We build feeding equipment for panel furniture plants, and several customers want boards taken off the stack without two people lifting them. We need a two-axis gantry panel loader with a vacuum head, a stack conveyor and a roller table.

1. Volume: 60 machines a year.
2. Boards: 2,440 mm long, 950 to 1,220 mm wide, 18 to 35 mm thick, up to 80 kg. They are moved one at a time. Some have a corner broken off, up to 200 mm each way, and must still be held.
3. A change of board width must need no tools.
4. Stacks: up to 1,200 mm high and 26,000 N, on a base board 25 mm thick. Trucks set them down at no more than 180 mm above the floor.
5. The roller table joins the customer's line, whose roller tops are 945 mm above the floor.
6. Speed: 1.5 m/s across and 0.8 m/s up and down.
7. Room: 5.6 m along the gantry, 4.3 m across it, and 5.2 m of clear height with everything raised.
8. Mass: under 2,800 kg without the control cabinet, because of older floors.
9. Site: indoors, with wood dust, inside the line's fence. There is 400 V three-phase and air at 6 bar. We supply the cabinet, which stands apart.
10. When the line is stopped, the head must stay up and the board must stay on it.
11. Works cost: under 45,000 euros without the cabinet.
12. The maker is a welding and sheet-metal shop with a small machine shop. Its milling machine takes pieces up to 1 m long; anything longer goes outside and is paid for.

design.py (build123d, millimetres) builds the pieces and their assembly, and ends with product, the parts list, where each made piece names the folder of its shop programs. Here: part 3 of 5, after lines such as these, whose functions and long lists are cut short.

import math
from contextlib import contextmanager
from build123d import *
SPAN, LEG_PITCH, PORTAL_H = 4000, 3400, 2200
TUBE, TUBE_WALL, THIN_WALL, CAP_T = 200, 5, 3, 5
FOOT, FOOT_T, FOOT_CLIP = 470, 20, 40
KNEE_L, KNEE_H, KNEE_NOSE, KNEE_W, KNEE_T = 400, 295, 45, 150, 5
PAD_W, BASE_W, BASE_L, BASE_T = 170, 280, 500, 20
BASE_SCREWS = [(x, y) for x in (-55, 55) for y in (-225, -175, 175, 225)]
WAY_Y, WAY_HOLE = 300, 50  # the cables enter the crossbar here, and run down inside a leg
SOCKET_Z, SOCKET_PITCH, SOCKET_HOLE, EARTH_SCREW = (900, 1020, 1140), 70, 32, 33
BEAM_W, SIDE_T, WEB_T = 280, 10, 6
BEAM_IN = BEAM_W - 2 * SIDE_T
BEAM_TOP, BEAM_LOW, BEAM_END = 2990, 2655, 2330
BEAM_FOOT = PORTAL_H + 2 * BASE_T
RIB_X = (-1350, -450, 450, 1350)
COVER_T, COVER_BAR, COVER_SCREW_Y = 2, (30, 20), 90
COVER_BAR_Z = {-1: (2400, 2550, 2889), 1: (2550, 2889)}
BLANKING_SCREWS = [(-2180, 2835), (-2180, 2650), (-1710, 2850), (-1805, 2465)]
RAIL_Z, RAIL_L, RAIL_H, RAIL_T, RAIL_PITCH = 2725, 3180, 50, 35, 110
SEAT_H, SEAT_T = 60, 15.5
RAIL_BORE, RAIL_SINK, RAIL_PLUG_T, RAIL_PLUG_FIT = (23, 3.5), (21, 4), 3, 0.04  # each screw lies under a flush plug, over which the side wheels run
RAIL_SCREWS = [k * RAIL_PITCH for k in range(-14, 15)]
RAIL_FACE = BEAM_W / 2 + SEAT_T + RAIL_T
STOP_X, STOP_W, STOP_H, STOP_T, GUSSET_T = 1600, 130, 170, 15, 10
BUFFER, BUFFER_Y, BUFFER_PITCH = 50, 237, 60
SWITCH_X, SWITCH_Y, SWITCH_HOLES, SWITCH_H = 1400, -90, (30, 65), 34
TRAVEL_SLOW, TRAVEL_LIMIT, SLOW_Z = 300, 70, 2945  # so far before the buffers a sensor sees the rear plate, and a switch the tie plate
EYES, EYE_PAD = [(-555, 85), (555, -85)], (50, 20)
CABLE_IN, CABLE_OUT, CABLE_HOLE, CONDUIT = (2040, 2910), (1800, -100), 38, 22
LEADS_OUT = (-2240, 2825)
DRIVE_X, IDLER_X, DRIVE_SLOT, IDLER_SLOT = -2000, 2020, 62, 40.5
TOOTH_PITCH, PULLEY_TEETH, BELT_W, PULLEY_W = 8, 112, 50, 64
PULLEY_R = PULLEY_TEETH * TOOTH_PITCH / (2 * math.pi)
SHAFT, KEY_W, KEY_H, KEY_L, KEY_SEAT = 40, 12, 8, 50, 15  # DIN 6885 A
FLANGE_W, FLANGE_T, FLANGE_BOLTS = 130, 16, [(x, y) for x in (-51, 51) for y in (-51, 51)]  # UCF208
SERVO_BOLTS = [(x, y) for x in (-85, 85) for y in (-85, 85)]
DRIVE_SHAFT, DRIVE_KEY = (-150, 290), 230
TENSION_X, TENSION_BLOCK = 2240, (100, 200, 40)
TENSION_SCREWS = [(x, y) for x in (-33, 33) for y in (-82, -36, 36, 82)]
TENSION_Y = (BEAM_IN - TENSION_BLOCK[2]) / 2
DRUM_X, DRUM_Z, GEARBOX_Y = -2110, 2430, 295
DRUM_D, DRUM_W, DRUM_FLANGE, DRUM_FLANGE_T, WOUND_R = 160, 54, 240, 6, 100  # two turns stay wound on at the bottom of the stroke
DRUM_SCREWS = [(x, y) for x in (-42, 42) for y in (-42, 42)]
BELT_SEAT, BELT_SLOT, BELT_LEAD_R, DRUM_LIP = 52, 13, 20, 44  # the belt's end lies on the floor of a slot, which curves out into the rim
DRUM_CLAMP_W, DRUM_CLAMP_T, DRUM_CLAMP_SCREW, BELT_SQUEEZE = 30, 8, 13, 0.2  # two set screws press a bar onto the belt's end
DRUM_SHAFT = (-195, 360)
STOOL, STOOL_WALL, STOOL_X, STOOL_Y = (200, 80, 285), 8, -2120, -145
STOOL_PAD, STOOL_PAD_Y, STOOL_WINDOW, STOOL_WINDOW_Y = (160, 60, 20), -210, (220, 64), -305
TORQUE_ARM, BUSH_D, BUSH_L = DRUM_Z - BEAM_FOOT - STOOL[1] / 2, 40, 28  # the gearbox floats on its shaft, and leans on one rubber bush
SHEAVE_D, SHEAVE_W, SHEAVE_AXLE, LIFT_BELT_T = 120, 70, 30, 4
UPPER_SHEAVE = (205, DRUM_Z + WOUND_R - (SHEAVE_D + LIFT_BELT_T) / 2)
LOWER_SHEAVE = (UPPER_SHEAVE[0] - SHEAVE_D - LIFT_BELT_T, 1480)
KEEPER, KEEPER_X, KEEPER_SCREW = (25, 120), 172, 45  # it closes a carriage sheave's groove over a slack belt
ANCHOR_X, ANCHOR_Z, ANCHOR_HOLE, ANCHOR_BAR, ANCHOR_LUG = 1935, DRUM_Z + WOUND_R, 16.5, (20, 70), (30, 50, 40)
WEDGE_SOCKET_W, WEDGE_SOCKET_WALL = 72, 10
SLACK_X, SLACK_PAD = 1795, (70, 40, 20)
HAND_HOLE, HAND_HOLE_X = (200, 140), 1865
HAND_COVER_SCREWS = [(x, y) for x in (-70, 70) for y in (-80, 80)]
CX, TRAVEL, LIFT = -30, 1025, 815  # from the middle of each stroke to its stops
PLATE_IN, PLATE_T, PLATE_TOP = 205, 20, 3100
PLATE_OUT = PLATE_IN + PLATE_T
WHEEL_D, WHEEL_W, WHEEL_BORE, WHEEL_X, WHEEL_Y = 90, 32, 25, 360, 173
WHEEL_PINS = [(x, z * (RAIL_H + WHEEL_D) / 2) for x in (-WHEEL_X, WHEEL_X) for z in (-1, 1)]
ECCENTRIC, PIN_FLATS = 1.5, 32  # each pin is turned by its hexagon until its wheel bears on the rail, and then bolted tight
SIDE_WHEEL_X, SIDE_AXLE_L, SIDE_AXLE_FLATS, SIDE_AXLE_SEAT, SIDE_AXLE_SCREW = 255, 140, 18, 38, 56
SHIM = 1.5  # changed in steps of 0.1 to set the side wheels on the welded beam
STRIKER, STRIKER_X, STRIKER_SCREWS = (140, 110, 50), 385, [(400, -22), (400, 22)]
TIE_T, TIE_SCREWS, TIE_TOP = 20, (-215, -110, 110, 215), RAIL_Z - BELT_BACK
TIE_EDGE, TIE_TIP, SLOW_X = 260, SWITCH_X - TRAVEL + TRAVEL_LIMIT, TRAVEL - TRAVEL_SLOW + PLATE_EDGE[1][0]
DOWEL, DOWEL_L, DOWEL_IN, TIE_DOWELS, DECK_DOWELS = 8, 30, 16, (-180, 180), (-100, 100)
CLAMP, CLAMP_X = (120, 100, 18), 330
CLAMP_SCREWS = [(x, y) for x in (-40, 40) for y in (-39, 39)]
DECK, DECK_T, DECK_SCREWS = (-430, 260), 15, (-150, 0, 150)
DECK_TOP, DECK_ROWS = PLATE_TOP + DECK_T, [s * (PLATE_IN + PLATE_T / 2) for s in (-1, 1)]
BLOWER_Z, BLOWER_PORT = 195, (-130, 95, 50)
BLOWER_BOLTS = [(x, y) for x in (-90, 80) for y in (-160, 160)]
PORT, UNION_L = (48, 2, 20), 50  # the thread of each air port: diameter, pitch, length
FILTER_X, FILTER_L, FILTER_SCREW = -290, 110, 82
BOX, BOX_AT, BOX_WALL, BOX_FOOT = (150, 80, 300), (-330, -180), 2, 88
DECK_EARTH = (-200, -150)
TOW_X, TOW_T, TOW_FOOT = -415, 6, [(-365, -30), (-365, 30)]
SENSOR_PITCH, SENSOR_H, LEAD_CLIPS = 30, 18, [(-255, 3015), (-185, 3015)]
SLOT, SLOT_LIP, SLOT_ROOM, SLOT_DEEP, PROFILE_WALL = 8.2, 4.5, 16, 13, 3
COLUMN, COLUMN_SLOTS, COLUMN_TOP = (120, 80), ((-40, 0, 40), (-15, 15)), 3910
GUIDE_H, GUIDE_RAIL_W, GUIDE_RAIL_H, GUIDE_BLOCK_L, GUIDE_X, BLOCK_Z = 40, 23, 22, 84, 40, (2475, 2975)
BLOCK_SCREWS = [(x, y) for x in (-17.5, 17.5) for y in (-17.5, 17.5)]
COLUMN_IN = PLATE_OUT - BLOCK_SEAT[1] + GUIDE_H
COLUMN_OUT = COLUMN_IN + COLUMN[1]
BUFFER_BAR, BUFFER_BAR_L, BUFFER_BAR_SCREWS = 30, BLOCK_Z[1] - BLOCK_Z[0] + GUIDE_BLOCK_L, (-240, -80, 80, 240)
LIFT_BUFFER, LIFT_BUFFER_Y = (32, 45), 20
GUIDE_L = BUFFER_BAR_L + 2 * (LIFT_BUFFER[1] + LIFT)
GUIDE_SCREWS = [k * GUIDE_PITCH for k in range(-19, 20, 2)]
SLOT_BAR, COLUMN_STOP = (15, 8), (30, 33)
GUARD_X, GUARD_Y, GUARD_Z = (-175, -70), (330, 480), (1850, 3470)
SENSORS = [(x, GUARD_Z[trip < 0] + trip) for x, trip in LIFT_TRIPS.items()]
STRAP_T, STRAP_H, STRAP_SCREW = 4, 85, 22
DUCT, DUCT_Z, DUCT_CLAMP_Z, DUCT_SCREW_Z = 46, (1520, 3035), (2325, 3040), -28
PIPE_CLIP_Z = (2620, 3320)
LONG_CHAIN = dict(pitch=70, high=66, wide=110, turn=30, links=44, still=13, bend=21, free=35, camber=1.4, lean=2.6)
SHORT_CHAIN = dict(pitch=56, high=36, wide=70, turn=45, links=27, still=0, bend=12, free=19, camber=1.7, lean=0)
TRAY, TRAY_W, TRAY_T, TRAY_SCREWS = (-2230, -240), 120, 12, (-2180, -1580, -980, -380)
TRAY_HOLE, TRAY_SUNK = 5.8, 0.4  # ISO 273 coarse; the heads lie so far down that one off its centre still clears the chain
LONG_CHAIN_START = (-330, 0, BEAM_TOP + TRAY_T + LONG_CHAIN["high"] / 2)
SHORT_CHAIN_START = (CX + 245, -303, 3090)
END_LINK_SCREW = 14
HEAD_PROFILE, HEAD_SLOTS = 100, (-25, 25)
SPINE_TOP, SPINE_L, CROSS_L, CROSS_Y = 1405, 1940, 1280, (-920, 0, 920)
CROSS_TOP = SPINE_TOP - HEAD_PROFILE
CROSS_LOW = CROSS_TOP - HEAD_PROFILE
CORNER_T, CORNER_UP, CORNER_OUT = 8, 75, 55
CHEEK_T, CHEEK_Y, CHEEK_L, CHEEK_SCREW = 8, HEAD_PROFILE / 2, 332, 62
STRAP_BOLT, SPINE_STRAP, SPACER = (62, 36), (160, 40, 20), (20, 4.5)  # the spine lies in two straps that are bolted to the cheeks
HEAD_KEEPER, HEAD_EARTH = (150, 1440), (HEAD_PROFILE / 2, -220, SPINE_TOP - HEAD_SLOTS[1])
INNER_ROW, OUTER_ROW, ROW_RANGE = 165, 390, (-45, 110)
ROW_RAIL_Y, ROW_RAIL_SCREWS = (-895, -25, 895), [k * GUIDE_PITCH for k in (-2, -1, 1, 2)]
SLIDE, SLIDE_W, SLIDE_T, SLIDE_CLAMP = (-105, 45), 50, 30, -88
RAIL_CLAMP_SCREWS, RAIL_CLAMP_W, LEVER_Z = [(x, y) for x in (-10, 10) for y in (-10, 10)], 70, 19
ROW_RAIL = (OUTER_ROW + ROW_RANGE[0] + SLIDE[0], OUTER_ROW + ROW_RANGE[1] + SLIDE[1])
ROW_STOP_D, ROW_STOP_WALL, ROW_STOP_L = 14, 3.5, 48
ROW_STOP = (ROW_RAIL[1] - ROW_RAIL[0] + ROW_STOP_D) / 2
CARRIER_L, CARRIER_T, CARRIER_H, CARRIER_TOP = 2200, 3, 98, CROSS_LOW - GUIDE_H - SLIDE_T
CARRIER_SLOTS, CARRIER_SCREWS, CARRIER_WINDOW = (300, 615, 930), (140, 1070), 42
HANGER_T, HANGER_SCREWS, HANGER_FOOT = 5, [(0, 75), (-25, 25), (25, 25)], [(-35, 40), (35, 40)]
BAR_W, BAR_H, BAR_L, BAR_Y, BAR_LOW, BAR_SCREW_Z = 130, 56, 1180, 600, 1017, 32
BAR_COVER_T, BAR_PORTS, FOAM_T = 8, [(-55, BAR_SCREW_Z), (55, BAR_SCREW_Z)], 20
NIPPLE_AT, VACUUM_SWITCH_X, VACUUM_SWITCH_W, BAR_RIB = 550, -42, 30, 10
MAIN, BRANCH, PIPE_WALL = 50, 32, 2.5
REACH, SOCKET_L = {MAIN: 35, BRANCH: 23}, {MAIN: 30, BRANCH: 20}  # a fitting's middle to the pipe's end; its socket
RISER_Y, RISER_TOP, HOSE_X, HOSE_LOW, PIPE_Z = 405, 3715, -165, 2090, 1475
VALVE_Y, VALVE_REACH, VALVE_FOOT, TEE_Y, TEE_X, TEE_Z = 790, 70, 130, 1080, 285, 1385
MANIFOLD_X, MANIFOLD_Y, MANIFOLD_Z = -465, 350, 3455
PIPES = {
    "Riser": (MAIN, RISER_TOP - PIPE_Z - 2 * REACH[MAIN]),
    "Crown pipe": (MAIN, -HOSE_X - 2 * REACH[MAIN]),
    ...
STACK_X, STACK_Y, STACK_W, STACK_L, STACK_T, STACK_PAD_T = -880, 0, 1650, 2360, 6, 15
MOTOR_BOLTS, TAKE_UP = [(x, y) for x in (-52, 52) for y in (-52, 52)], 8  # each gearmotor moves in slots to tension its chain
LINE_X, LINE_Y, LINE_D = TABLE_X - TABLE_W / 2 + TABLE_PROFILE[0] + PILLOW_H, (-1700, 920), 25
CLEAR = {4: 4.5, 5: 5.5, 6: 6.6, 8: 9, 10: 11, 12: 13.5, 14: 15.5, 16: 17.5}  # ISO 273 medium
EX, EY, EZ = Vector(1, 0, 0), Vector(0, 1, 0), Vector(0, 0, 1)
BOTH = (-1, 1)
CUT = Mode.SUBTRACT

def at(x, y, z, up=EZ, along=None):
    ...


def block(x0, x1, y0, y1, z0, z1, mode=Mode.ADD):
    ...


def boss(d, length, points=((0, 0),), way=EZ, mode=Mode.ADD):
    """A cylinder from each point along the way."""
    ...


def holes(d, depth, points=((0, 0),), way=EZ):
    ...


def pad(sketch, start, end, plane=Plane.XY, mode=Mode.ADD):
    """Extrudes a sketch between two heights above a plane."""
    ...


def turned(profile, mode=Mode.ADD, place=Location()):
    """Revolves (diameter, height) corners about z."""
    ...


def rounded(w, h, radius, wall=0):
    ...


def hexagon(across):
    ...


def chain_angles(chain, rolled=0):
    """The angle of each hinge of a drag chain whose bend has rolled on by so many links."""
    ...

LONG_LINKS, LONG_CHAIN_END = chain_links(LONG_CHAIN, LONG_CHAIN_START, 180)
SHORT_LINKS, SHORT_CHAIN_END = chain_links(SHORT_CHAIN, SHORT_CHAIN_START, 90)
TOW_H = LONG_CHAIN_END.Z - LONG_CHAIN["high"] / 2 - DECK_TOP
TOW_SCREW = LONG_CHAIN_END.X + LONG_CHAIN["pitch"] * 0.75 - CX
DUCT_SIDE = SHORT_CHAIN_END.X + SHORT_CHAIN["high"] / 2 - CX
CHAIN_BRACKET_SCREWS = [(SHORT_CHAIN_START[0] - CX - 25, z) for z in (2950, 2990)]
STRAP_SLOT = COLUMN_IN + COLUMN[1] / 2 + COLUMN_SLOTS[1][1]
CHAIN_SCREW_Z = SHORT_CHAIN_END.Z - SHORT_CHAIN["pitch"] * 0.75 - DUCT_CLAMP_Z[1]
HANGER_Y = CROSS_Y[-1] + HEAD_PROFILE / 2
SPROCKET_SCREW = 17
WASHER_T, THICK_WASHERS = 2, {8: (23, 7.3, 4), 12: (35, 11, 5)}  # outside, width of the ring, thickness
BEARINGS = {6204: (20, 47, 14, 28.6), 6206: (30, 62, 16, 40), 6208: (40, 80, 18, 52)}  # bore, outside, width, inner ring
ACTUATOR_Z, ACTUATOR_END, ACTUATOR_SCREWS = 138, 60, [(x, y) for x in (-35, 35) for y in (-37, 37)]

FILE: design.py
def make_ball_valve():
    """It runs along y. Shut, it lets air into the bars through the port toward -x, and the board drops off."""
    end, low = VALVE_REACH + SOCKET_L[MAIN], SPINE_TOP - PIPE_Z
    half = [(0, end), (64, end), (64, 78), (98, 76), (98, 42), (80, 40)]
    with BuildPart() as valve:
        turned(half + [(d, -z) for d, z in half[::-1]], place=at(0, 0, 0, EY))
        block(-40, 40, -30, VALVE_FOOT + 15, low, low + 8)
        block(-25, 25, -30, 30, low, -25)
        turned([(0, 30), (44, 30), (44, 60), (30, 64), (30, 80), (60, 84), (60, 92), (0, 92)])
        pad(Pos(0, ACTUATOR_Z) * rounded(96, 100, 30), -ACTUATOR_END, ACTUATOR_END, Plane.XZ)
        holes(4, 12, [(x, y, ACTUATOR_Z + z) for x, z in ACTUATOR_SCREWS for y in (-ACTUATOR_END, ACTUATOR_END - 12)], EY)
        block(-62, 62, -22, 22, ACTUATOR_Z - 20, ACTUATOR_Z + 20)
        boss(40, 56, way=-EX)
        holes(25, 56, way=-EX)
        Sphere(33.05, mode=CUT)
        holes(14.1, 200)
        holes(40, 2 * end, [(0, -end, 0)], EY)
        holes(MAIN + 0.1, SOCKET_L[MAIN], [(0, -end, 0), (0, VALVE_REACH, 0)], EY)
        holes(CLEAR[8], 8, [(x, VALVE_FOOT, low) for x in HEAD_SLOTS])
    return valve.part


def make_valve_ball():
    with BuildPart() as ball:
        Sphere(33)
        boss(14, ACTUATOR_Z + 52)
        boss(34, 24, [(0, 0, ACTUATOR_Z + 51)])
        holes(40, 80, [(0, -40, 0)], EY)
        holes(25, 40, way=EX)
    return ball.part


def make_actuator_cap():
    with BuildPart() as cap:
        extrude(rounded(96, 100, 30), amount=10)
        turned([(0, 10), (92, 10), (88, 32), (70, 42), (0, 42)])
        holes(CLEAR[4], 10, ACTUATOR_SCREWS)
    return cap.part


# Electrics

def make_vacuum_switch():
    with BuildPart() as switch:
        boss(10, BAR_RIB, way=-EZ)
        pad(hexagon(17), 0, 14)
        pad(rounded(VACUUM_SWITCH_W, VACUUM_SWITCH_W, 4), 14, 62)
    return switch.part


TERMINAL_X, TERMINAL_SCREW = -370, 100


def make_valve_terminal():
    with BuildPart() as terminal:
        block(-112, 112, -15, 15, 0, 8)
        block(-88, 88, -50, 30, 0, 45)
        for k in range(-2, 3):
            block(34 * k - 15, 34 * k + 15, -35, 70, 45, 75)
        holes(CLEAR[8], 8, [(s * TERMINAL_SCREW, 0) for s in BOTH])
    return terminal.part


def make_limit_switch():
    with BuildPart() as switch:
        pad(Pos(30, 0) * rounded(90, 40, 5), 0, SWITCH_H)
        boss(18, BEAM_LOW - TIE_TOP - 4)
        holes(CLEAR[5], SWITCH_H, [(x, 0) for x in SWITCH_HOLES])
    return switch.part


def make_light_sensor():
    with BuildPart() as sensor:
        extrude(rounded(42, 26, 3), amount=SENSOR_H)
        boss(14, SENSOR_H + 2)
        holes(CLEAR[4], SENSOR_H, [(s * SENSOR_PITCH / 2, 0) for s in BOTH])
    return sensor.part


def make_lead_clip():
    with BuildPart() as clip:
        extrude(rounded(44, 40, 3), amount=SENSOR_H)
        block(-5, 5, -20, 20, 0, SENSOR_H / 2 + 2, CUT)
        holes(CLEAR[4], SENSOR_H, [(s * SENSOR_PITCH / 2, 0) for s in BOTH])
    return clip.part


SOCKET_H = 32


def make_socket():
    with BuildPart() as socket:
        extrude(rounded(SOCKET_PITCH + 14, 42, 4), amount=5)
        extrude(rounded(56, 42, 6), amount=SOCKET_H)
        holes(CLEAR[5], 5, [(s * SOCKET_PITCH / 2, 0) for s in BOTH])
    return socket.part


def make_earth_lug():
    with BuildPart() as lug:
        boss(10, 1)
        block(0, 12, -2, 2, 0, 1)
        boss(6.4, 12, [(10, 0, 3.4)], EX)
        holes(5.3, 1)
    return lug.part


BOX_INLET, BOX_OUTLETS, BOX_HOLE, BOX_BOSS = LONG_CHAIN_END.Z - DECK_TOP, (45, 95, 225), 35, 10
TERMINALS_Z, TERMINALS_SCREW, BOX_EARTH = 160, 56, (-45, 50)
BOX_LID_SCREWS = [(x * (BOX[0] / 2 - 8), BOX[2] / 2 + z * (BOX[2] / 2 - 8)) for x in BOTH for z in BOTH]
BOX_STUDS = [(-TERMINALS_SCREW, TERMINALS_Z), (TERMINALS_SCREW, TERMINALS_Z), BOX_EARTH]
BOX_BACK = BOX[1] / 2 - BOX_WALL - BOX_BOSS


def make_junction_box():
    """It stands on two feet, and its whole front opens."""
    wide, deep, high = BOX
    with BuildPart() as box:
        pad(Pos(0, high / 2) * rounded(wide, high, 6, BOX_WALL), -deep / 2, deep / 2, Plane.XZ)
        pad(Pos(0, high / 2) * rounded(wide, high, 6), -deep / 2, BOX_WALL - deep / 2, Plane.XZ)
        block(-BOX_FOOT - 9, BOX_FOOT + 9, -30, 30, 0, 3)
        holes(CLEAR[6], 3, [(s * BOX_FOOT, 0) for s in BOTH])
        boss(14, 16, [(x, -deep / 2, z) for x, z in BOX_LID_SCREWS], EY)
        holes(4, 14, [(x, -deep / 2, z) for x, z in BOX_LID_SCREWS], EY)
        boss(12, BOX_BOSS, [(x, BOX_BACK, z) for x, z in BOX_STUDS], EY)
        holes(5, BOX_BOSS, [(x, BOX_BACK, z) for x, z in BOX_STUDS], EY)
        holes(BOX_HOLE, BOX_WALL, [(0, deep / 2, BOX_INLET)], -EY)
        holes(BOX_HOLE, BOX_WALL, [(wide / 2, 0, z) for z in BOX_OUTLETS], -EX)
    return box.part


def make_junction_lid():
    with BuildPart() as lid:
        extrude(Pos(0, BOX[2] / 2) * rounded(BOX[0], BOX[2] - 1, 6), amount=3)
        holes(CLEAR[4], 3, BOX_LID_SCREWS)
        boss(12, BOX_BOSS, [BOX_EARTH], -EZ)
        holes(5, BOX_BOSS, [BOX_EARTH], -EZ)
    return lid.part


def make_terminal_row():
    half = TERMINALS_SCREW + 9
    with BuildPart() as row:
        block(-half, half, -17.5, 17.5, 0, 7.5)  # TS 35 rail
        block(-half, half, -12.5, 12.5, 1, 7.5, CUT)
        holes(CLEAR[5], 1, [(s * TERMINALS_SCREW, 0) for s in BOTH])
        for k in range(-7, 8):
            block(6 * k - 2.8, 6 * k + 2.8, -22, 22, 7.5, 48)
    return row.part


# Where each copy sits, what it moves with, what holds it and when it goes in.
# Every screw without a lock nut goes in with medium thread locker, except the earth screws, which bear on bare metal.

PLACES, BODIES, JOINS, JOINTS, COUPLES, STOPS, ORDER = {}, {"frame": []}, [], [], [], [], []
SLOT_NUTS = {}
NOW = dict(frame=Location(), body="frame", steps=ORDER)


@contextmanager
def within(frame=Location(), body=None):
    before = dict(NOW)
    NOW.update(frame=NOW["frame"] * frame, body=body or NOW["body"])
    yield
    NOW.update(before)


def point(p):
    return [round(v, 3) for v in (NOW["frame"] * Pos(Vector(p))).position]


def heading(way):
    return [round(v, 5) for v in (NOW["frame"] * Pos(Vector(way))).position - NOW["frame"].position]


def way_in(way, travel):
    if isinstance(way, str):
        return {"in_place": way}
    return {"path": [heading(move) for move in way]} if isinstance(way, list) else {"from": heading(way), "travel": travel}


@contextmanager
def group(name, way=EZ, travel=600):
    """What is fitted inside is built aside, and then goes in as one."""
    outer, NOW["steps"] = NOW["steps"], []
    yield
    outer += [{"group": name, "steps": NOW["steps"]}, {"put": ["@" + name], **way_in(way, travel)}]
    NOW["steps"] = outer


def copy(piece, place, body=None):
    PLACES.setdefault(piece, []).append(NOW["frame"] * place)
    name = f"{piece}-{len(PLACES[piece])}"
    BODIES.setdefault(body or NOW["body"], []).append(name)
    return name


def put(names, way=EZ, travel=600):
    NOW["steps"].append({"put": names, **way_in(way, travel)})
    return names


def join(kind, names, others):
    JOINS.extend([a, b, kind] for a in names for b in others)


def fit(piece, places, way=EZ, travel=600, body=None, **joins):
    names = put([copy(piece, p, body) for p in (places if isinstance(places, list) else [places])], way, travel)
    for kind, others in joins.items():
        join(kind, names, others)
    return list(names)


def screws(piece, points, out=EZ, travel=150, body=None, way=None):
    return fit(piece, [at(*Vector(p), out) for p in points], way or out, travel, body)


def fit_profile(piece, place, length, way=EZ):
    """A slotted profile; its slot nuts slide in from one end straight after it."""
    name, axis = fit(piece, place, way)[0], Plane(place).z_dir
    SLOT_NUTS[name] = put([], axis, length), Vector(heading(axis))
    return name


def slot_screws(piece, grip, bar, points, out, travel=150):
    """Screws through something so thick into slot nuts; the points lie on the profile's face."""
    nuts, axis = SLOT_NUTS[bar]
    for p in points:
        seat = at(*point(Vector(p) - out * SLOT_LIP), Vector(heading(out)), axis)
        nuts.append(copy("Slot nut " + piece.split()[-1].partition("x")[0], NOW["frame"].inverse() * seat))
    screws(piece, [Vector(p) + out * grip for p in points], out, travel)


def joint(name, kind="hinge", on=None, origin=(0, 0, 0), axis=EZ, **more):
    JOINTS.append({"name": name, "type": kind, "on": on or NOW["body"], "moves": name, "at": point(origin), "axis": heading(axis), **more})
    return name


def couple(follows, drive, follower, driver, **how):
    COUPLES.append({"follows": follows, "drive": drive, "between": [follower, driver], **how})


def bearing(number, place, way, seat, axle, body, travel=600):
    """The outer ring turns with the body."""
    inner, outer = put([copy(f"Bearing {number} inner", place), copy(f"Bearing {number} outer", place, body)], way, travel)
    join("press", [outer], seat)
    join("press", [inner], axle)


def flange_unit(place, body):
    with within(place):
        put([copy("Flange unit", Location()), copy("Flange unit ring", Location(), body)])
        screws("Set screw M8x8", [(SHAFT / 2 + 8, 0, 43)], EX, body=body)


def sensor(place, piece="Light sensor"):
    """A sensor, or a clip for its lead, on two screws."""
    with within(place):
        fit(piece, Location(), travel=300)
        screws("Cap screw M4x25", [(s * SENSOR_PITCH / 2, 0, SENSOR_H) for s in BOTH], travel=60)


def portal(side):
    """The cables run to the rear leg of the left portal, and to the front leg of the right one."""
    name, home = "left portal" if side < 0 else "right portal", 90 - 90 * side
    with within(Pos(side * SPAN / 2, 0, 0)):
        with group(name):
            bar = fit("Crossbar", Rot(0, 0, home) * at(0, 0, PORTAL_H - TUBE / 2, -EY))
            for turn in (0, 180):
                with within(Rot(0, 0, turn) * Pos(0, -LEG_PITCH / 2, 0)):
                    leg = fit("Socket leg" if turn == home else "Leg", Pos(0, 0, (PORTAL_H - TUBE + FOOT_T) / 2) * Rot(0, 0, -turn), -EZ, weld=bar)
                    fit("Foot", Location(), -EZ, weld=leg)
                    fit("Crossbar cap", at(0, -TUBE / 2, PORTAL_H - TUBE / 2, -EY), -EY, weld=bar)
                    knee = Pos(0, TUBE / 2, PORTAL_H - TUBE)
                    cheeks = fit("Knee cheek", [knee * at(x, 0, 0, EX) for x in (-KNEE_W / 2, KNEE_W / 2 - KNEE_T)], EY, weld=bar + leg)
                    fit("Knee strap", knee * at(0, 0, 0, EX), EY, weld=cheeks)
            fit("Portal pad", Pos(0, 0, PORTAL_H), weld=bar)
        fit("Grommet 50x5", Pos(0, -side * WAY_Y, PORTAL_H - TUBE_WALL), snap=bar)
        for z in SOCKET_Z:
            socket(at(0, (TUBE - side * LEG_PITCH) / 2, z, EY, -EX))

def beam():
    half = BEAM_W / 2
    ends = {s: at(s * SPAN / 2, 0, BEAM_FOOT, EY * -s, EX * s) for s in BOTH}
    slack = at(SLACK_X, SLACK_PAD[2] - BEAM_IN / 2, ANCHOR_Z, EY)
    with group("beam"):
        rear = fit("Beam rear", at(0, half, RAIL_Z, -EY))
        webs = fit("Beam rib", [at(x - WEB_T / 2, 0, (BEAM_TOP - SIDE_T + BEAM_LOW + WEB_T) / 2, EX) for x in RIB_X], -EY, weld=rear)
        skin = fit("Belt anchor", Pos(ANCHOR_X + ANCHOR_LUG[0], 0, ANCHOR_Z), -EY, weld=rear)
        fit("Anchor lug", Pos(ANCHOR_X, 0, ANCHOR_Z), -EY, weld=skin[:1])
        fit("Bearing pad", at(DRUM_X, BEAM_IN / 2, DRUM_Z, -EY), -EY, weld=rear)
        skin += fit("Beam bottom", Pos(0, 0, BEAM_LOW), -EY, weld=rear + webs)
        skin += fit("Beam top", Pos(0, 0, BEAM_TOP - SIDE_T), -EY, weld=rear + webs)
        fit("Eye pad", [Pos(x, y, BEAM_TOP - SIDE_T) for x, y in EYES], -EY, weld=skin[-1:])
        skin += fit("Inner slope", list(ends.values()), -EY, weld=rear)
        skin += fit("Left slope", ends[-1], -EY, weld=rear) + fit("Right slope", ends[1], -EY, weld=rear)
        skin += fit("Cover bar", [at(s * BEAM_END, 0, z, EX * -s) for s in BOTH for z in COVER_BAR_Z[s]], -EY, weld=rear)
        with group("beam front", -EY):
            sides = {-1: fit("Beam front", at(0, SIDE_T - half, RAIL_Z, -EY), weld=skin), 1: rear}
            fit("Bearing pad", at(DRUM_X, -BEAM_IN / 2, DRUM_Z, EY), EY, weld=sides[-1])
            fit("Switch pad", slack, EY, weld=sides[-1])
        bases = {s: fit("Pedestal plate", at(s * SPAN / 2, 0, BEAM_FOOT - BASE_T, EZ, EX * s), -EZ, weld=sides[-1] + rear) for s in BOTH}
        for k, side in sides.items():
            fit("Rail seat", at(0, k * half, RAIL_Z, EY * k), EY * k, weld=side)
            for s in BOTH:
                if s > 0 or k > 0:
                    fit("Pedestal rib", at(s * SPAN / 2, k * half, BEAM_FOOT, EX * k, EY * k), EY * k, weld=side + bases[s])
                stop = fit("Stop plate", at(s * STOP_X, k * half, RAIL_Z, EX * s, EY * k), EY * k, weld=side)
                gussets = [at(s * (STOP_X + STOP_T), k * half, RAIL_Z + z * (STOP_H / 2 - GUSSET_T), EZ * (s * k), EX * s) for z in BOTH]
                fit("Stop gusset", gussets, EY * k, weld=side + stop)
    with within(at(STOOL_X, STOOL_Y, BEAM_FOOT + STOOL[1] / 2, -EY)), group("stool"):
        stool = fit("Stool", Location())
        fit("Stool pad", Pos(0, 0, STOOL_Y - STOOL_PAD_Y), weld=stool)
        fit("Stool cap", Pos(0, 0, STOOL[2]), weld=stool)
    screws("Cap screw M16x45", [(s * SPAN / 2 + x, y, BEAM_FOOT + STOOL_WALL * (max(s, x, y) < 0)) for s in BOTH for x, y in BASE_SCREWS])
    for k in BOTH:
        rail = fit("Travel rail", at(0, k * (half + SEAT_T), RAIL_Z, EY * k), EY * k)
        screws("Sunk screw M10x45", [(x, k * (RAIL_FACE - RAIL_PLUG_T - 0.3), RAIL_Z) for x in RAIL_SCREWS], EY * k)
        fit("Rail plug", [at(x, k * RAIL_FACE, RAIL_Z, EY * k) for x in RAIL_SCREWS], EY * k, 150, press=rail)
    for k in BOTH:
        studs = [Vector(k * STOP_X, y * BUFFER_Y, RAIL_Z + z * BUFFER_PITCH / 2) for y in BOTH for z in BOTH]
        screws("Buffer", studs, EX * -k)
        screws("Lock nut M10", [p + EX * (k * STOP_T) for p in studs], EX * k)
    screws("Eye bolt", [(x, y, BEAM_TOP) for x, y in EYES])
    fit("Chain tray", Pos(TRAY[1], 0, BEAM_TOP))
    screws("Sunk screw M5x20", [(x, 0, BEAM_TOP + TRAY_T - TRAY_SUNK) for x in TRAY_SCREWS])
    x, y, z = LONG_CHAIN_START
    fit("Long chain end", at(x + LONG_CHAIN["pitch"], y, z, EZ, -EX), -EX)
    screws("Button screw M6x16", [(x + LONG_CHAIN["pitch"] * 0.75, s * END_LINK_SCREW, BEAM_TOP + TRAY_T + 5) for s in BOTH])
    for k, (x, z) in zip(BOTH, (CABLE_IN, LEADS_OUT)):
        fit("Grommet 38x10", at(x, k * BEAM_IN / 2, z, EY * k), EY * k, snap=sides[k])
    screws("Button screw M6x10", [(x, -half, z) for x, z in BLANKING_SCREWS], -EY)
    for place in (*[at(s * SWITCH_X, SWITCH_Y, BEAM_LOW, -EZ, EX * s) for s in BOTH], slack):
        with within(place):
            fit("Limit switch", Location())
            screws("Cap screw M5x40", [(x, 0, SWITCH_H) for x in SWITCH_HOLES], travel=300)
    for s in BOTH:
        sensor(at(s * SLOW_X, half, SLOW_Z, EY))


def lift_drive():
    face, jaw = DRUM_W / 2 + DRUM_FLANGE_T, BELT_SEAT + LIFT_BELT_T - BELT_SQUEEZE
    with within(at(DRUM_X, 0, DRUM_Z, -EY)):
        drum = joint("drum")
        with within(body=drum):
            with group("drum", [EY * 280, EX * -600]):
                fit("Drum", Location())
                belt = fit("Lift belt end", Location())
                fit("Drum clamp", Pos(jaw, 0, 0), clamp=belt)
                screws("Set screw M8x12", [(jaw + DRUM_CLAMP_T + 12, 0, s * DRUM_CLAMP_SCREW) for s in BOTH], EX)
                for s in BOTH:
                    fit("Drum flange", at(0, 0, s * DRUM_W / 2, EZ * s), EZ * s)
                    screws("Cap screw M8x20", [(x, y, s * face) for x, y in DRUM_SCREWS], EZ * s)
                screws("Set screw M8x16", [(0, -SHAFT / 2 - 16, 0)], -EY)
            with group("drum shaft"):
                fit("Drum shaft", Location())
                fit("Key", at(KEY_SEAT, 0, 0, EX, EZ), EX)
        for s in BOTH:
            flange_unit(at(0, 0, s * BEAM_W / 2, EZ * s, EY), drum)
            screws("Bolt M14x45", [(x, y, s * (BEAM_W / 2 + FLANGE_T)) for x, y in FLANGE_BOLTS], EZ * s)
        fit("Key", at(KEY_SEAT, 0, GEARBOX_Y, EX, EZ), EX, body=drum)
    with within(Pos(DRUM_X, -GEARBOX_Y, DRUM_Z)):
        seat = Vector(0, GEARBOX_Y + STOOL_PAD_Y, -TORQUE_ARM)
        with group("lift gearmotor", [EY * -162, EZ * 800]):
            gearbox = put([copy("Lift gearmotor", Location()), copy("Lift output", at(0, 0, 0, -EY), drum)])[:1]
            fit("Torque bush", at(*seat, -EY), -EY, press=gearbox)
        screws("Thick washer M12", [seat - EY * BUSH_L], -EY, 300)
        screws("Bolt M12x50", [seat - EY * (BUSH_L + THICK_WASHERS[12][2])], -EY, 300)
        screws("Bolt M12x30", [(0, GEARBOX_Y - DRUM_SHAFT[1] - 8, 0)], -EY, body=drum)


def dead_end():
    """The belt is wedged into its socket outside the housing; both go in through the hand hole."""
    with within(at(ANCHOR_X, 0, ANCHOR_Z, -EY)):
        with within(body=joint("wedge socket", range=[0, 15], slack=True, holds_by="load")):
            with group("wedge socket", [EX * -48, EZ * -70, EX * 48, EZ * -400]):
                put([copy("Wedge socket", Location()), copy("Belt wedge", Location())])
                fit("Lift belt", Location(), "threaded")
            screws("Cap screw M16x100", [(0, 0, -WEDGE_SOCKET_W / 2)], -EZ, 300)
            screws("Lock nut M16", [(0, 0, WEDGE_SOCKET_W / 2)], way=[EZ * 35, EY * -45, EZ * -400])
    with within(at(HAND_HOLE_X, BEAM_W / 2, ANCHOR_Z, EY)):
        fit("Hand cover", Location())
        screws("Button screw M6x10", [(x, y, COVER_T) for x, y in HAND_COVER_SCREWS])


def travel_drive():
    with within(at(DRIVE_X, 0, RAIL_Z, EY)):
        drive = joint("drive pulley")
        with group("drive shaft", -EX):
            with within(body=drive):
                fit("Drive shaft", Location())
                fit("Key", at(KEY_SEAT, 0, 0, EX, EZ), EX)
                fit("Drive pulley", Location())
                screws("Set screw M8x16", [(-SHAFT / 2 - 16, 0, 43)], -EX)
            for s, name in zip(BOTH, ("front drive bearing", "rear drive bearing")):
                with within(at(0, 0, s * BEAM_IN / 2, EZ * -s)), group(name, -EZ):
                    flange_unit(Location(), drive)
                    fit("Bearing pad", Pos(0, 0, FLANGE_T))
        for s in BOTH:
            screws("Bolt M14x45", [(x, y, s * BEAM_W / 2) for x, y in FLANGE_BOLTS], EZ * s)
        fit("Key", at(KEY_SEAT, 0, DRIVE_KEY, EX, EZ), EX, 200, drive)
    with within(Pos(DRIVE_X, BEAM_W / 2, RAIL_Z)):
        put([copy("Travel servo", Location()), copy("Travel output", at(0, 0, 0, EY), drive)], EY)
        screws("Washer M10", [(x, 20, z) for x, z in SERVO_BOLTS], EY, 300)  # the flange's wide holes let the gearbox centre itself on the shaft
        screws("Cap screw M10x35", [(x, 20 + WASHER_T, z) for x, z in SERVO_BOLTS], EY, 300)
        screws("Bolt M12x30", [(0, DRIVE_SHAFT[1] - BEAM_W / 2 + 8, 0)], EY, body=drive)
    with within(at(IDLER_X, 0, RAIL_Z, EY)), group("idler", EX):
        idler = joint("idler pulley")
        axle = fit("Idler axle", Location())
        wheel_on_axle("Idler pulley", axle, 6208, PULLEY_W / 2, idler)
    for s in BOTH:
        fit("Tension block", at(TENSION_X, s * BEAM_IN / 2, RAIL_Z, EY * -s), EX)
        screws("Cap screw M10x25", [(TENSION_X + x, s * BEAM_W / 2, RAIL_Z + z) for x, z in TENSION_SCREWS], EY * s)
        screws("Nut M16", [(TENSION_X - TENSION_BLOCK[0] / 2, s * TENSION_Y, RAIL_Z)], -EX, way=[EY * (-60 * s), EX * 600])  # it locks the tension bolt
    screws("Bolt M16x300", [(TENSION_X + TENSION_BLOCK[0] / 2, s * TENSION_Y, RAIL_Z) for s in BOTH], EX, 500)


def wheel_on_axle(piece, axle, number, half, body):
    """A wheel on two ball bearings between two circlips."""
    bore, seat = BEARINGS[number][0], [f"{piece}-{len(PLACES.get(piece, [])) + 1}"]
    bearing(number, Pos(0, 0, -half), -EZ, seat, axle, body)
    fit(piece, Location(), body=body)
    bearing(number, at(0, 0, half, -EZ), EZ, seat, axle, body)
    for s in BOTH:
        fit(f"Circlip {bore}", at(0, 0, s * half, EZ * s), EZ * s, snap=axle)


def sheave(name, axle, x, z):
    with within(at(x, 0, z, EY)), group(name):
        wheel_on_axle("Sheave", fit(axle, Location()), 6206, SHEAVE_W / 2, joint(name))  # the lift belt turns it as either axis moves


def wheel(name, place, way, axle, rail):
    with within(place):
        sleeve, tyre = put([copy("Wheel sleeve", Location()), copy("Wheel", Location(), joint(name))], way)
    join("press", [sleeve], axle)
    couple(name, "travel", tyre, rail, friction=True)


def axle_screws(points, out):
    screws("Thick washer M12", points, out)
    screws("Bolt M12x25", [Vector(p) + out * THICK_WASHERS[12][2] for p in points], out)


def carriage_side(name, rail):
    """One plate with its wheels and its column, as they stand at the front."""
    middle = sum(BLOCK_Z) / 2
    with within(body="lift"):
        column = fit_profile("Column", Pos(0, -(COLUMN_IN + COLUMN_OUT) / 2, (COLUMN_TOP + SPINE_TOP) / 2), COLUMN_TOP - SPINE_TOP)
        fit("Column slot bar", [at(s * GUIDE_X, -COLUMN_IN - SLOT_LIP, middle, EY, EZ) for s in BOTH], EZ, 2500)
        for s in BOTH:
            blocks = [copy("Lift block", at(s * GUIDE_X, -COLUMN_IN, z, EY, EZ), "travel") for z in BLOCK_Z]
            put([copy("Lift rail", at(s * GUIDE_X, -COLUMN_IN, middle, EY, EZ)), *blocks], EY)
        screws("Cap screw M6x25", [(s * GUIDE_X, GUIDE_RAIL_H - 9 - COLUMN_IN, middle + z) for s in BOTH for z in GUIDE_SCREWS], EY)
        stops = [middle + s * (GUIDE_L + COLUMN_STOP[0]) / 2 for s in BOTH]
        fit("Column stop", [at(0, -COLUMN_IN, z, EY) for z in stops], EY)
        screws("Sunk screw M8x45", [(s * GUIDE_X, COLUMN_STOP[1] - COLUMN_IN, z) for s in BOTH for z in stops], EY)
    with group(f"{name} plate", EY):
        plate = fit(f"{name.title()} plate", at(0, -PLATE_IN, RAIL_Z, -EY))
        fit("Dowel", [Pos(x, -PLATE_IN - PLATE_T / 2, PLATE_TOP - DOWEL_IN) for x in DECK_DOWELS], press=plate)
        fit("Buffer bar", at(0, -PLATE_OUT, middle, -EY, EZ), -EY)
        screws("Cap screw M8x40", [(0, -PLATE_IN, middle + z) for z in BUFFER_BAR_SCREWS], EY)
        for s in BOTH:
            screws("Lift buffer", [(0, -PLATE_OUT - LIFT_BUFFER_Y, middle + s * BUFFER_BAR_L / 2)], EZ * s)
    screws("Cap screw M6x25", [(s * GUIDE_X + u, -PLATE_IN, z + v) for s in BOTH for z in BLOCK_Z for u, v in BLOCK_SCREWS], EY)
    for k, (hole, z) in enumerate(WHEEL_PINS, 1):
        x = hole + math.copysign(ECCENTRIC, hole)
        pin = fit("Wheel pin", at(x, -PLATE_IN, RAIL_Z + z, -EY, EX * x), EY)
        wheel(f"{name} wheel {k}", at(x, -WHEEL_Y, RAIL_Z + z, EY, EZ * -z), EZ, pin, rail)
        fit("Circlip 25", at(x, WHEEL_W / 2 - WHEEL_Y, RAIL_Z + z, EY), EY, snap=pin)
    axle_screws([(x, -PLATE_OUT, RAIL_Z + z) for x, z in WHEEL_PINS], -EY)
    seats = [Vector(s * SIDE_WHEEL_X, -PLATE_OUT, RAIL_Z + k * SIDE_AXLE_SCREW) for s in BOTH for k in BOTH]
    screws("Shim ring", seats, -EY)
    for k, s in enumerate(BOTH, 1):
        with within(at(s * SIDE_WHEEL_X, -PLATE_OUT - SHIM - SIDE_AXLE_FLATS / 2, RAIL_Z, EZ, EY)), group(f"{name} side wheel {k}", -EX):
            axle = fit("Side axle", Location())
            wheel(f"{name} side wheel {k}", Location(), EZ, axle, rail)
            for end in BOTH:
                fit("Circlip 25", at(0, 0, end * WHEEL_W / 2, EZ * end), EZ * end, snap=axle)
    screws("Cap screw M8x35", [p - EY * (SHIM + SIDE_AXLE_FLATS) for p in seats], -EY)
    fit("Striker", [at(s * STRIKER_X, -PLATE_OUT, RAIL_Z, -EY, EX * s) for s in BOTH], -EY)
    screws("Bolt M10x55", [(s * x, -BUFFER_Y - STRIKER[2] / 2, RAIL_Z + z) for s in BOTH for x, z in STRIKER_SCREWS], -EY)


def carriage():
    joint("travel", "slide", "frame", (CX, 0, RAIL_Z), EX, range=[-TRAVEL - CX, TRAVEL - CX])
    joint("lift", "slide", "travel", (CX, 0, RAIL_Z), EZ, range=[-LIFT, LIFT], after={"travel": STACK_X - CX})  # the head goes right down only over the stack
    for name, end, pair in (("travel", -TRAVEL - CX, ["Striker-1", "Buffer-1"]), ("travel", TRAVEL - CX, ["Striker-2", "Buffer-5"]),
                            ("lift", -LIFT, ["Column stop-2", "Lift buffer-2"]), ("lift", LIFT, ["Column stop-1", "Lift buffer-1"])):
        STOPS.append({"joint": name, "at": end, "between": pair})
    with within(Pos(CX, 0, 0)), group("front side", -EY):
        carriage_side("front", "Travel rail-1")
    with within(Pos(CX, 0, TIE_TOP - TIE_T)), group("tie plate", EY):
        tie = fit("Tie plate", Location())
        for s in BOTH:
            fit("Dowel", [at(x, s * (PLATE_IN - DOWEL_IN), TIE_T / 2, EY * s) for x in TIE_DOWELS], EY * s, press=tie)
        fit("Belt keeper", [Pos(s * KEEPER_X, 0, 0) for s in BOTH], -EZ)
        screws("Cap screw M8x35", [(s * KEEPER_X, k * KEEPER_SCREW, TIE_T) for s in BOTH for k in BOTH])
    belt = fit("Travel belt", at((DRIVE_X + IDLER_X) / 2, 0, RAIL_Z, -EY), "threaded", body="frame")[0]  # it is open, and both its ends move with the clamps
    fit("Belt clamp", [at(CX + s * CLAMP_X, 0, TIE_TOP, -EZ) for s in BOTH], [EZ * 10, EY * 600])
    screws("Cap screw M8x35", [(CX + s * CLAMP_X + x, y, TIE_TOP - TIE_T) for s in BOTH for x, y in CLAMP_SCREWS], -EZ)
    couple("drive pulley", "travel", "Drive pulley-1", "Belt clamp-1", belt=belt, ratio=-math.degrees(1 / PULLEY_R))
    couple("idler pulley", "drive pulley", "Idler pulley-1", "Drive pulley-1", belt=belt)
    for s, name in zip(BOTH, ("left sheave", "right sheave")):
        sheave(name, "Carriage axle", CX + s * UPPER_SHEAVE[0], UPPER_SHEAVE[1])
    with within(Pos(CX, 0, 0) * Rot(0, 0, 180)), group("rear side", -EY):
        carriage_side("rear", "Travel rail-2")
    for s in BOTH:
        screws("Cap screw M10x40", [(CX + x, s * PLATE_OUT, TIE_TOP - TIE_T / 2) for x in TIE_SCREWS], EY * s)
        axle_screws([(CX + k * UPPER_SHEAVE[0], s * PLATE_OUT, UPPER_SHEAVE[1]) for k in BOTH], EY * s)
    for x, z in SENSORS:
        sensor(at(CX + x, -PLATE_OUT, z, -EY, EZ))
    for x, z in LEAD_CLIPS:
        sensor(at(CX + x, -PLATE_OUT, z, -EY), "Lead clip")
    fit("Chain bracket", Pos(SHORT_CHAIN_START[0] + SHORT_CHAIN["high"] / 2 + STRAP_T, -PLATE_OUT, SHORT_CHAIN_START[2]), -EY)
    screws("Cap screw M8x20", [(CX + x, -PLATE_OUT - STRAP_T, z) for x, z in CHAIN_BRACKET_SCREWS], -EY)
    with within(Pos(CX, 0, DECK_TOP)):
        fit("Deck", Pos(0, 0, -DECK_T), travel=1000)
        screws("Cap screw M10x35", [(x, y) for x in DECK_SCREWS for y in DECK_ROWS])
        fit("Blower", Location(), travel=1000)
        screws("Bolt M10x20", [(x, y, 6) for x, y in BLOWER_BOLTS], travel=500)
        fit("Relief valve", at(280, 0, BLOWER_Z, EX), EX)
        blower_ports()
        fit("Tow arm", Pos(TOW_X, 0, 0))
        screws("Cap screw M8x20", [(x, y, TOW_T) for x, y in TOW_FOOT], travel=500)
        earth(at(*DECK_EARTH, 0, EZ, -EY))
        with within(Pos(*BOX_AT)):
            junction_box()


def blower_ports():
    """The exhaust's silencer, and the filter between its unions."""
    x, y, z = BLOWER_PORT
    screws("Silencer", [(x, -y, z)], -EX)
    first = fit("Blower pipe", at(x - UNION_L + SOCKET_L[MAIN], y, z, -EX), -EX, glue=screws("Union", [(x, y, z)], -EX))
    with group("inlet filter", -EX):
        fit("Inlet filter", Pos(FILTER_X, y, z))
        join("glue", screws("Union", [(FILTER_X + FILTER_L / 2, y, z)], EX), first)
        screws("Union", [(FILTER_X - FILTER_L / 2, y, z)], -EX)
    screws("Cap screw M8x20", [(FILTER_X, y + s * FILTER_SCREW, 6) for s in BOTH], travel=500)


def earth(place):
    with within(place):
        fit("Earth lug", Location(), travel=100)
        screws("Cap screw M5x8", [(0, 0, 1)], travel=100)


def junction_box():
    wide, deep, _ = BOX
    with group("junction box"):
        box = fit("Junction box", Location())
        fit("Grommet 35x2", at(0, deep / 2 - BOX_WALL, BOX_INLET, EY), EY, snap=box)
        fit("Grommet 35x2", [at(wide / 2 - BOX_WALL, 0, z, EX) for z in BOX_OUTLETS], EX, snap=box)
        fit("Terminal row", at(0, BOX_BACK, TERMINALS_Z, -EY), -EY)
        screws("Cap screw M5x8", [(s * TERMINALS_SCREW, BOX_BACK - 1, TERMINALS_Z) for s in BOTH], -EY)
        earth(at(BOX_EARTH[0], BOX_BACK, BOX_EARTH[1], -EY, EZ))
    screws("Button screw M6x16", [(s * BOX_FOOT, 0, 3) for s in BOTH], travel=500)
    with within(at(0, -deep / 2, 0, -EY)):
        with group("junction lid"):
            fit("Junction lid", Location())
            earth(at(*BOX_EARTH, -BOX_BOSS, -EZ, EY))
        screws("Cap screw M4x12", [(x, y, 3) for x, y in BOX_LID_SCREWS])


def corner_bracket(place, way, foot, upright, slots):
    with within(place):
        fit("Corner bracket", Location(), way)
        slot_screws("Cap screw M8x20", CORNER_T, foot, [(x, CORNER_OUT, 0) for x in HEAD_SLOTS], EZ)
        slot_screws("Cap screw M8x20", CORNER_T, upright, [(x, 0, CORNER_UP) for x in slots], EY)


def suction_bar(name):
    """One bar of the front half of a row. Its covers, its nipple and its switch are bedded in sealant."""
    with within(at(0, -BAR_Y, BAR_LOW, -EY)), group(name, -EY, 300):
        bar = fit("Suction bar", Location())
        for s in BOTH:
            fit("Bar cover", at(0, 0, s * BAR_L / 2, EZ * s, EX * s), EZ * s)
            screws("Sunk screw M5x20", [(x, y, s * (BAR_L / 2 + BAR_COVER_T)) for x, y in BAR_PORTS], EZ * s)
        fit("Foam pad", at(0, 0, 0, -EY), -EY, glue=bar)
        screws("Hose nipple", [(0, BAR_H, NIPPLE_AT)], EY)
        screws("Vacuum switch", [(VACUUM_SWITCH_X, BAR_H, NIPPLE_AT)], EY)
    for s in BOTH:
        screws("Button screw M6x12", [(s * (BAR_W / 2 + CARRIER_T), -y, BAR_LOW + BAR_SCREW_Z) for y in CARRIER_SCREWS], EX * s, way=[EX * (20 * s), EZ * -300])


def head():
    spine = fit_profile("Spine", at(0, 0, SPINE_TOP - HEAD_PROFILE / 2, -EY), SPINE_L, -EZ)
    for s in BOTH:
        for y, facing in ((COLUMN_IN, -s), (COLUMN_OUT, s)):
            corner_bracket(at(0, s * y, SPINE_TOP, EZ, EX * facing), EX, spine, "Column-1" if s < 0 else "Column-2", (-GUIDE_X, GUIDE_X))
        fit("Profile cap", at(0, s * SPINE_L / 2, SPINE_TOP - HEAD_PROFILE / 2, EY * s), EY * s, press=[spine])
    beams = [fit_profile("Cross beam", at(0, y, CROSS_TOP - HEAD_PROFILE / 2, EX), CROSS_L, -EZ) for y in CROSS_Y]
    for bar, y in zip(beams, CROSS_Y):
        for s in BOTH:
            corner_bracket(at(s * HEAD_PROFILE / 2, y, CROSS_TOP, EZ, EY * -s), EY, bar, spine, HEAD_SLOTS)
    with group("head sheaves", EX):
        fit("Sheave cheek", at(0, -CHEEK_Y, SPINE_TOP, EZ, -EX))
        for s, name in zip(BOTH, ("left head sheave", "right head sheave")):
            sheave(name, "Head axle", s * LOWER_SHEAVE[0], LOWER_SHEAVE[1])
        keepers = [Vector(s * HEAD_KEEPER[0], -CHEEK_Y, HEAD_KEEPER[1]) for s in BOTH]
        screws("Spacer tube", keepers, EY)
        fit("Sheave cheek", Pos(0, CHEEK_Y, SPINE_TOP), EY)
        screws("Cap screw M10x130", [p - EY * CHEEK_T for p in keepers], -EY)
        screws("Lock nut M10", [p + EY * (2 * CHEEK_Y + CHEEK_T) for p in keepers], EY)
        for s in BOTH:
            axle_screws([(k * LOWER_SHEAVE[0], s * (CHEEK_Y + CHEEK_T), LOWER_SHEAVE[1]) for k in BOTH], EY * s)
    slot_screws("Cap screw M8x20", CHEEK_T, spine, [(x, s * (CHEEK_Y + CHEEK_SCREW), SPINE_TOP) for x in HEAD_SLOTS for s in BOTH], EZ)
    straps = [Vector(0, s * (CHEEK_Y + STRAP_BOLT[1]), CROSS_TOP) for s in BOTH]
    bolts = [p + EX * (s * STRAP_BOLT[0]) for p in straps for s in BOTH]
    fit("Spacer tube", [Pos(p) for p in bolts], -EZ, 300)
    fit("Spine strap", [Pos(p) for p in straps], -EZ, 300)
    screws("Cap screw M10x130", [p + EZ * (HEAD_PROFILE + CHEEK_T) for p in bolts], travel=300)
    fit("Earth lug", at(*HEAD_EARTH, EX, -EY), EX)
    slot_screws("Cap screw M5x12", 1, spine, [HEAD_EARTH], EX)
    terminal = Vector(TERMINAL_X, -HEAD_PROFILE / 2, CROSS_LOW + CORNER_UP)
    fit("Valve terminal", at(*terminal, -EY))
    slot_screws("Cap screw M8x20", 8, beams[1], [terminal + EX * (s * TERMINAL_SCREW) for s in BOTH], -EY)
    fit("Light sensor", at(0, HEAD_SLOTS[1], CROSS_LOW, -EZ), -EZ, 300)  # it finds the top of the stack
    slot_screws("Cap screw M4x30", SENSOR_H, beams[1], [(s * SENSOR_PITCH / 2, HEAD_SLOTS[1], CROSS_LOW) for s in BOTH], -EZ)
    for s, side in zip(BOTH, ("left", "right")):
        outer_row(s, side)
        for bar, y in zip(beams, CROSS_Y):
            fit("Profile cap", at(s * CROSS_L / 2, y, CROSS_TOP - HEAD_PROFILE / 2, EX * s), EX * s, press=[bar])
    for s, side in zip(BOTH, ("left", "right")):
        with within(Pos(s * INNER_ROW, 0, 0)):
            with group(f"{side} inner row", -EZ, 300):
                fit("Inner carrier", Pos(0, 0, CARRIER_TOP))
                fit("Row hanger", [at(0, k * HANGER_Y, CARRIER_TOP, EZ, EX * k) for k in BOTH])
                feet = [Vector(x, k * (HANGER_Y + y), CARRIER_TOP) for x, y in HANGER_FOOT for k in BOTH]
                screws("Cap screw M8x20", [p + EZ * HANGER_T for p in feet])
                screws("Lock nut M8", [p - EZ * CARRIER_T for p in feet], -EZ)
                row_of_bars(f"{side} inner")
            for k, bar in zip(BOTH, beams[::2]):
                slot_screws("Cap screw M8x16", HANGER_T, bar, [(x, k * HANGER_Y, CROSS_LOW + z) for x, z in HANGER_SCREWS], EY * k, 100)


def row_of_bars(name):
    for turn, end in ((0, "front"), (180, "rear")):
        with within(Rot(0, 0, turn)):
            suction_bar(f"{name} {end} bar")


def outer_row(s, side):
    """It slides across to suit the board's width, and two lever clamps hold it on its rails."""
    row, middle = f"{side} row", s * sum(ROW_RAIL) / 2
    fit("Row slot bar", [at(middle, y, CROSS_LOW + SLOT_LIP, -EZ) for y in ROW_RAIL_Y], EX * s)
    rails = [put([copy("Row rail", at(middle, y, CROSS_LOW, -EZ)), copy("Row block", at(s * OUTER_ROW, y, CROSS_LOW, -EZ), row)], -EZ, 300)[0] for y in ROW_RAIL_Y]
    screws("Cap screw M6x25", [(middle + x, y, CROSS_LOW - GUIDE_RAIL_H + 9) for x in ROW_RAIL_SCREWS for y in ROW_RAIL_Y], -EZ)
    ends = [(middle + k * s * ROW_STOP, ROW_RAIL_Y[1], CROSS_LOW - ROW_STOP_L) for k in BOTH]
    stops = fit("Row stop", [Pos(p) for p in ends], -EY, 300)
    screws("Cap screw M6x60", ends, -EZ)
    with within(Pos(s * OUTER_ROW, 0, 0), row):
        clamps = [at(s * SLIDE_CLAMP, y, CROSS_LOW, -EZ, EX * k) for k, y in zip(BOTH, ROW_RAIL_Y[::2])]
        levers = [put([copy("Rail clamp", place), copy("Rail clamp lever", place * at(0, GUIDE_RAIL_W / 2, LEVER_Z, EY, -EZ))], -EZ, 300)[1] for place in clamps]
        slides = fit("Row slide", [at(0, y, CARRIER_TOP, EZ, EX * s) for y in ROW_RAIL_Y], -EZ, 300)
        fit("Outer carrier", Pos(0, 0, CARRIER_TOP), -EZ, 300)
        screws("Cap screw M6x40", [(u, y + v, CARRIER_TOP - CARRIER_T) for y in ROW_RAIL_Y for u, v in BLOCK_SCREWS], -EZ)
        screws("Cap screw M6x40", [(s * SLIDE_CLAMP + u, y + v, CARRIER_TOP) for y in ROW_RAIL_Y[::2] for u, v in RAIL_CLAMP_SCREWS], -EZ)
        row_of_bars(f"{side} outer")
    joint(row, "slide", "lift", (s * OUTER_ROW, 0, CROSS_LOW), EX * s, range=ROW_RANGE, holds_by=[levers[0], rails[0]])
    STOPS.extend({"joint": row, "at": end, "between": [slides[1], stop]} for end, stop in zip(ROW_RANGE, stops))


def pipe(piece, start, way, onto, reach=None):
    """A pipe cemented into the fitting whose middle is at start."""
    return fit(piece, at(*(Vector(start) + way * (reach or REACH[PIPES[piece][0]])), way), way, glue=onto)


def fitting(piece, middle, up, along, way, onto):
    return fit(piece, at(*middle, up, along), way, glue=onto)


def hose_tail(d, middle, way, onto, path=None):
    return fitting(f"Hose tail {d}", Vector(middle) + way * REACH[d], way, None, path or way, onto)


def vacuum_side(s, column):
    """The pipes and the cover of one column, and of the half of the head that it feeds."""
    name, out = "front" if s < 0 else "rear", EY * s
    with group(f"{name} valve", [EZ * 130, out * 700]):
        with within(at(0, s * VALVE_Y, PIPE_Z, EZ, EX * s)):
            valve, ball = put([copy("Ball valve", Location()), copy("Valve ball", Location(), f"{name} valve")])
            joint(f"{name} valve", range=[0, 90], holds_by=[valve, ball])  # the actuator's air turns and holds it
            for k in BOTH:
                with within(at(0, k * ACTUATOR_END, ACTUATOR_Z, EY * k)):
                    fit("Actuator cap", Location())
                    screws("Cap screw M4x20", [(x, y, 10) for x, y in ACTUATOR_SCREWS])
        inlet = pipe("Valve inlet", (0, s * VALVE_Y, PIPE_Z), -out, [valve], VALVE_REACH)
        foot = fitting("Elbow 50", (0, s * RISER_Y, PIPE_Z), EZ, out, -out, inlet)
    slot_screws("Cap screw M8x20", 8, "Spine-1", [(x, s * (VALVE_Y + VALVE_FOOT), SPINE_TOP) for x in HEAD_SLOTS], EZ)
    with group(f"{name} branches", out):
        outlet = pipe("Valve outlet", (0, s * VALVE_Y, PIPE_Z), out, [valve], VALVE_REACH)
        tee = fitting("Reducing tee", (0, s * TEE_Y, PIPE_Z), -out, EX, out, outlet)
        for k in BOTH:
            high, low = (k * TEE_X, s * TEE_Y, PIPE_Z), (k * TEE_X, s * TEE_Y, TEE_Z)
            last = pipe("Branch pipe", (0, s * TEE_Y, PIPE_Z), EX * k, tee, REACH[MAIN])
            last = fitting("Elbow 32", high, -EZ, EX * -k, EX * k, last)
            last = fitting("Tee 32", low, EZ, EX, -EZ, pipe("Drop pipe", high, -EZ, last))
            for way in (EX, -EX):
                hose_tail(BRANCH, low, way, last, [way * 40, out * 400])
    clips = fit("Pipe clip", [at(0, s * COLUMN_OUT, z, out) for z in PIPE_CLIP_Z], out)
    slot_screws("Cap screw M8x20", 8, column, [(k * GUIDE_X, s * COLUMN_OUT, z) for k in BOTH for z in PIPE_CLIP_Z], out)
    riser = fit("Riser", Pos(0, s * RISER_Y, PIPE_Z + REACH[MAIN]), EZ, 2500, glue=foot, clamp=clips)
    with group(f"{name} crown"):
        last = fitting("Elbow 50", (0, s * RISER_Y, RISER_TOP), -EZ, -EX, EZ, riser)
        last = fitting("Elbow 50", (HOSE_X, s * RISER_Y, RISER_TOP), -EZ, EX, -EX, pipe("Crown pipe", (0, s * RISER_Y, RISER_TOP), -EX, last))
        hose_tail(MAIN, (HOSE_X, s * RISER_Y, RISER_TOP), -EZ, last)
    reach = (GUARD_Z[1] - GUARD_Z[0] - STRAP_H) / 2
    with within(at(0, 0, sum(GUARD_Z) / 2, EZ * -s)):
        with group(f"{name} cover", -EY, 200):
            fit("Cover strap", [Pos(0, -GUARD_Y[1], k * reach) for k in BOTH], -EY, weld=fit("Hose cover", Pos(GUARD_X[0], -GUARD_Y[1], 0)))
        slot_screws("Button screw M8x16", STRAP_T, column, [(COLUMN[0] / 2, -STRAP_SLOT, k * reach + j * STRAP_SCREW) for k in BOTH for j in BOTH], EX)


def manifold():
    x, y, z = BLOWER_PORT
    low, high = (MANIFOLD_X, y, DECK_TOP + z), (MANIFOLD_X, y, MANIFOLD_Z)
    with group("manifold", -EX):
        last = fitting("Elbow 50", low, EZ, EX, -EX, pipe("Blower pipe", low, EX, ["Union-3"]))
        tee = fitting("Tee 50", high, -EZ, EY, EZ, pipe("Stand pipe", low, EZ, last))
        for s, piece in zip(BOTH, ("Front manifold", "Rear manifold")):
            end = (MANIFOLD_X, s * MANIFOLD_Y, MANIFOLD_Z)
            hose_tail(MAIN, end, -EZ, fitting("Elbow 50", end, -EZ, EY * -s, EY * s, pipe(piece, high, EY * s, tee)))


def drag_chain(name, chain, places, body, axis):
    for k, (place, angle) in enumerate(zip(places, chain_angles(chain)), 1):
        back = 0 if k <= chain["free"] else 10  # the free run bends back only as far as its links give
        if k > chain["still"]:  # the links that never leave the tray need no hinge
            body = joint(f"{name.lower()} link {k}", "hinge", body, place.position, axis, range=[-angle - back, chain["turn"] - angle], limp=True)
        fit(f"{name} chain link", place, "threaded", body=body)  # the chain comes clipped together and is laid in whole

def drag_chains():
    pairs = [s * END_LINK_SCREW for s in BOTH]
    fit("Duct clamp", [Pos(CX, -COLUMN_OUT, z) for z in DUCT_CLAMP_Z], [EX * 60, EY * -400], body="lift")
    with within(body="lift"):
        slot_screws("Button screw M8x16", STRAP_T, "Column-1", [(CX + GUIDE_X, -COLUMN_OUT, z + s * STRAP_SCREW) for z in DUCT_CLAMP_Z for s in BOTH], -EY)
    fit("Long chain end", Pos(LONG_CHAIN_END), -EX, body="travel")
    screws("Button screw M6x12", [(CX + TOW_SCREW, y, DECK_TOP + TOW_H + 5) for y in pairs], body="travel")
    drag_chain("Long", LONG_CHAIN, LONG_LINKS, "frame", EY)
    x, y, z = SHORT_CHAIN_START
    with within(body="lift"):
        nuts, aside = [Vector(CX + DUCT_SIDE, y + u, v + DUCT_SCREW_Z) for u in pairs for v in DUCT_CLAMP_Z], [EX * 30, EY * -300]
        with group("cable duct", EZ, 2500):
            duct = fit("Cable duct", Pos(CX + DUCT_SIDE - DUCT / 2, y, DUCT_Z[0]))
            fit("Rivet nut", [at(*p, EX) for p in nuts], EX, crimp=duct)
        screws("Button screw M6x16", [p + EX * STRAP_T for p in nuts], EX, way=aside)
        fit("Short chain end", at(*SHORT_CHAIN_END, -EX, -EZ), EZ, 1000)
        screws("Button screw M6x10", [(CX + DUCT_SIDE + STRAP_T, y + u, DUCT_CLAMP_Z[1] + CHAIN_SCREW_Z) for u in pairs], EX, way=aside)
    fit("Short chain end", at(x, y, z - SHORT_CHAIN["pitch"], -EX, EZ), EZ, 1000, "travel")
    screws("Button screw M6x10", [(x + SHORT_CHAIN["high"] / 2 + STRAP_T, y + u, z - SHORT_CHAIN["pitch"] * 0.75) for u in pairs], EX, body="travel")
    drag_chain("Short", SHORT_CHAIN, SHORT_LINKS, "travel", -EY)


def socket(place):
    with within(place):
        fit("Socket", Location(), travel=200)
        screws("Cap screw M5x12", [(s * SOCKET_PITCH / 2, 0, 5) for s in BOTH], travel=60)
        earth(Pos(0, EARTH_SCREW))


def conveyor_motor(name, wall, turn=Location()):
    """A gearmotor on a plate so thick, with its sprocket behind the plate."""
    shaft = joint(f"{name.lower()} motor")
    put([copy(f"{name} gearmotor", Location()), copy(f"{name} gearmotor shaft", turn, shaft)])
    screws("Washer M10", [(x, y, -wall) for x, y in MOTOR_BOLTS], -EZ)
    screws("Bolt M10x25", [(x, y, -wall - WASHER_T) for x, y in MOTOR_BOLTS], -EZ)
    with within(turn * Pos(0, 0, -40), shaft):
        sprocket = fit(f"{name} sprocket", Location(), -EZ, 150)
        screws("Set screw M6x10", [(LINE_D / 2 + 10, 0, SPROCKET_SCREW)], EX)
    return shaft, sprocket[0]
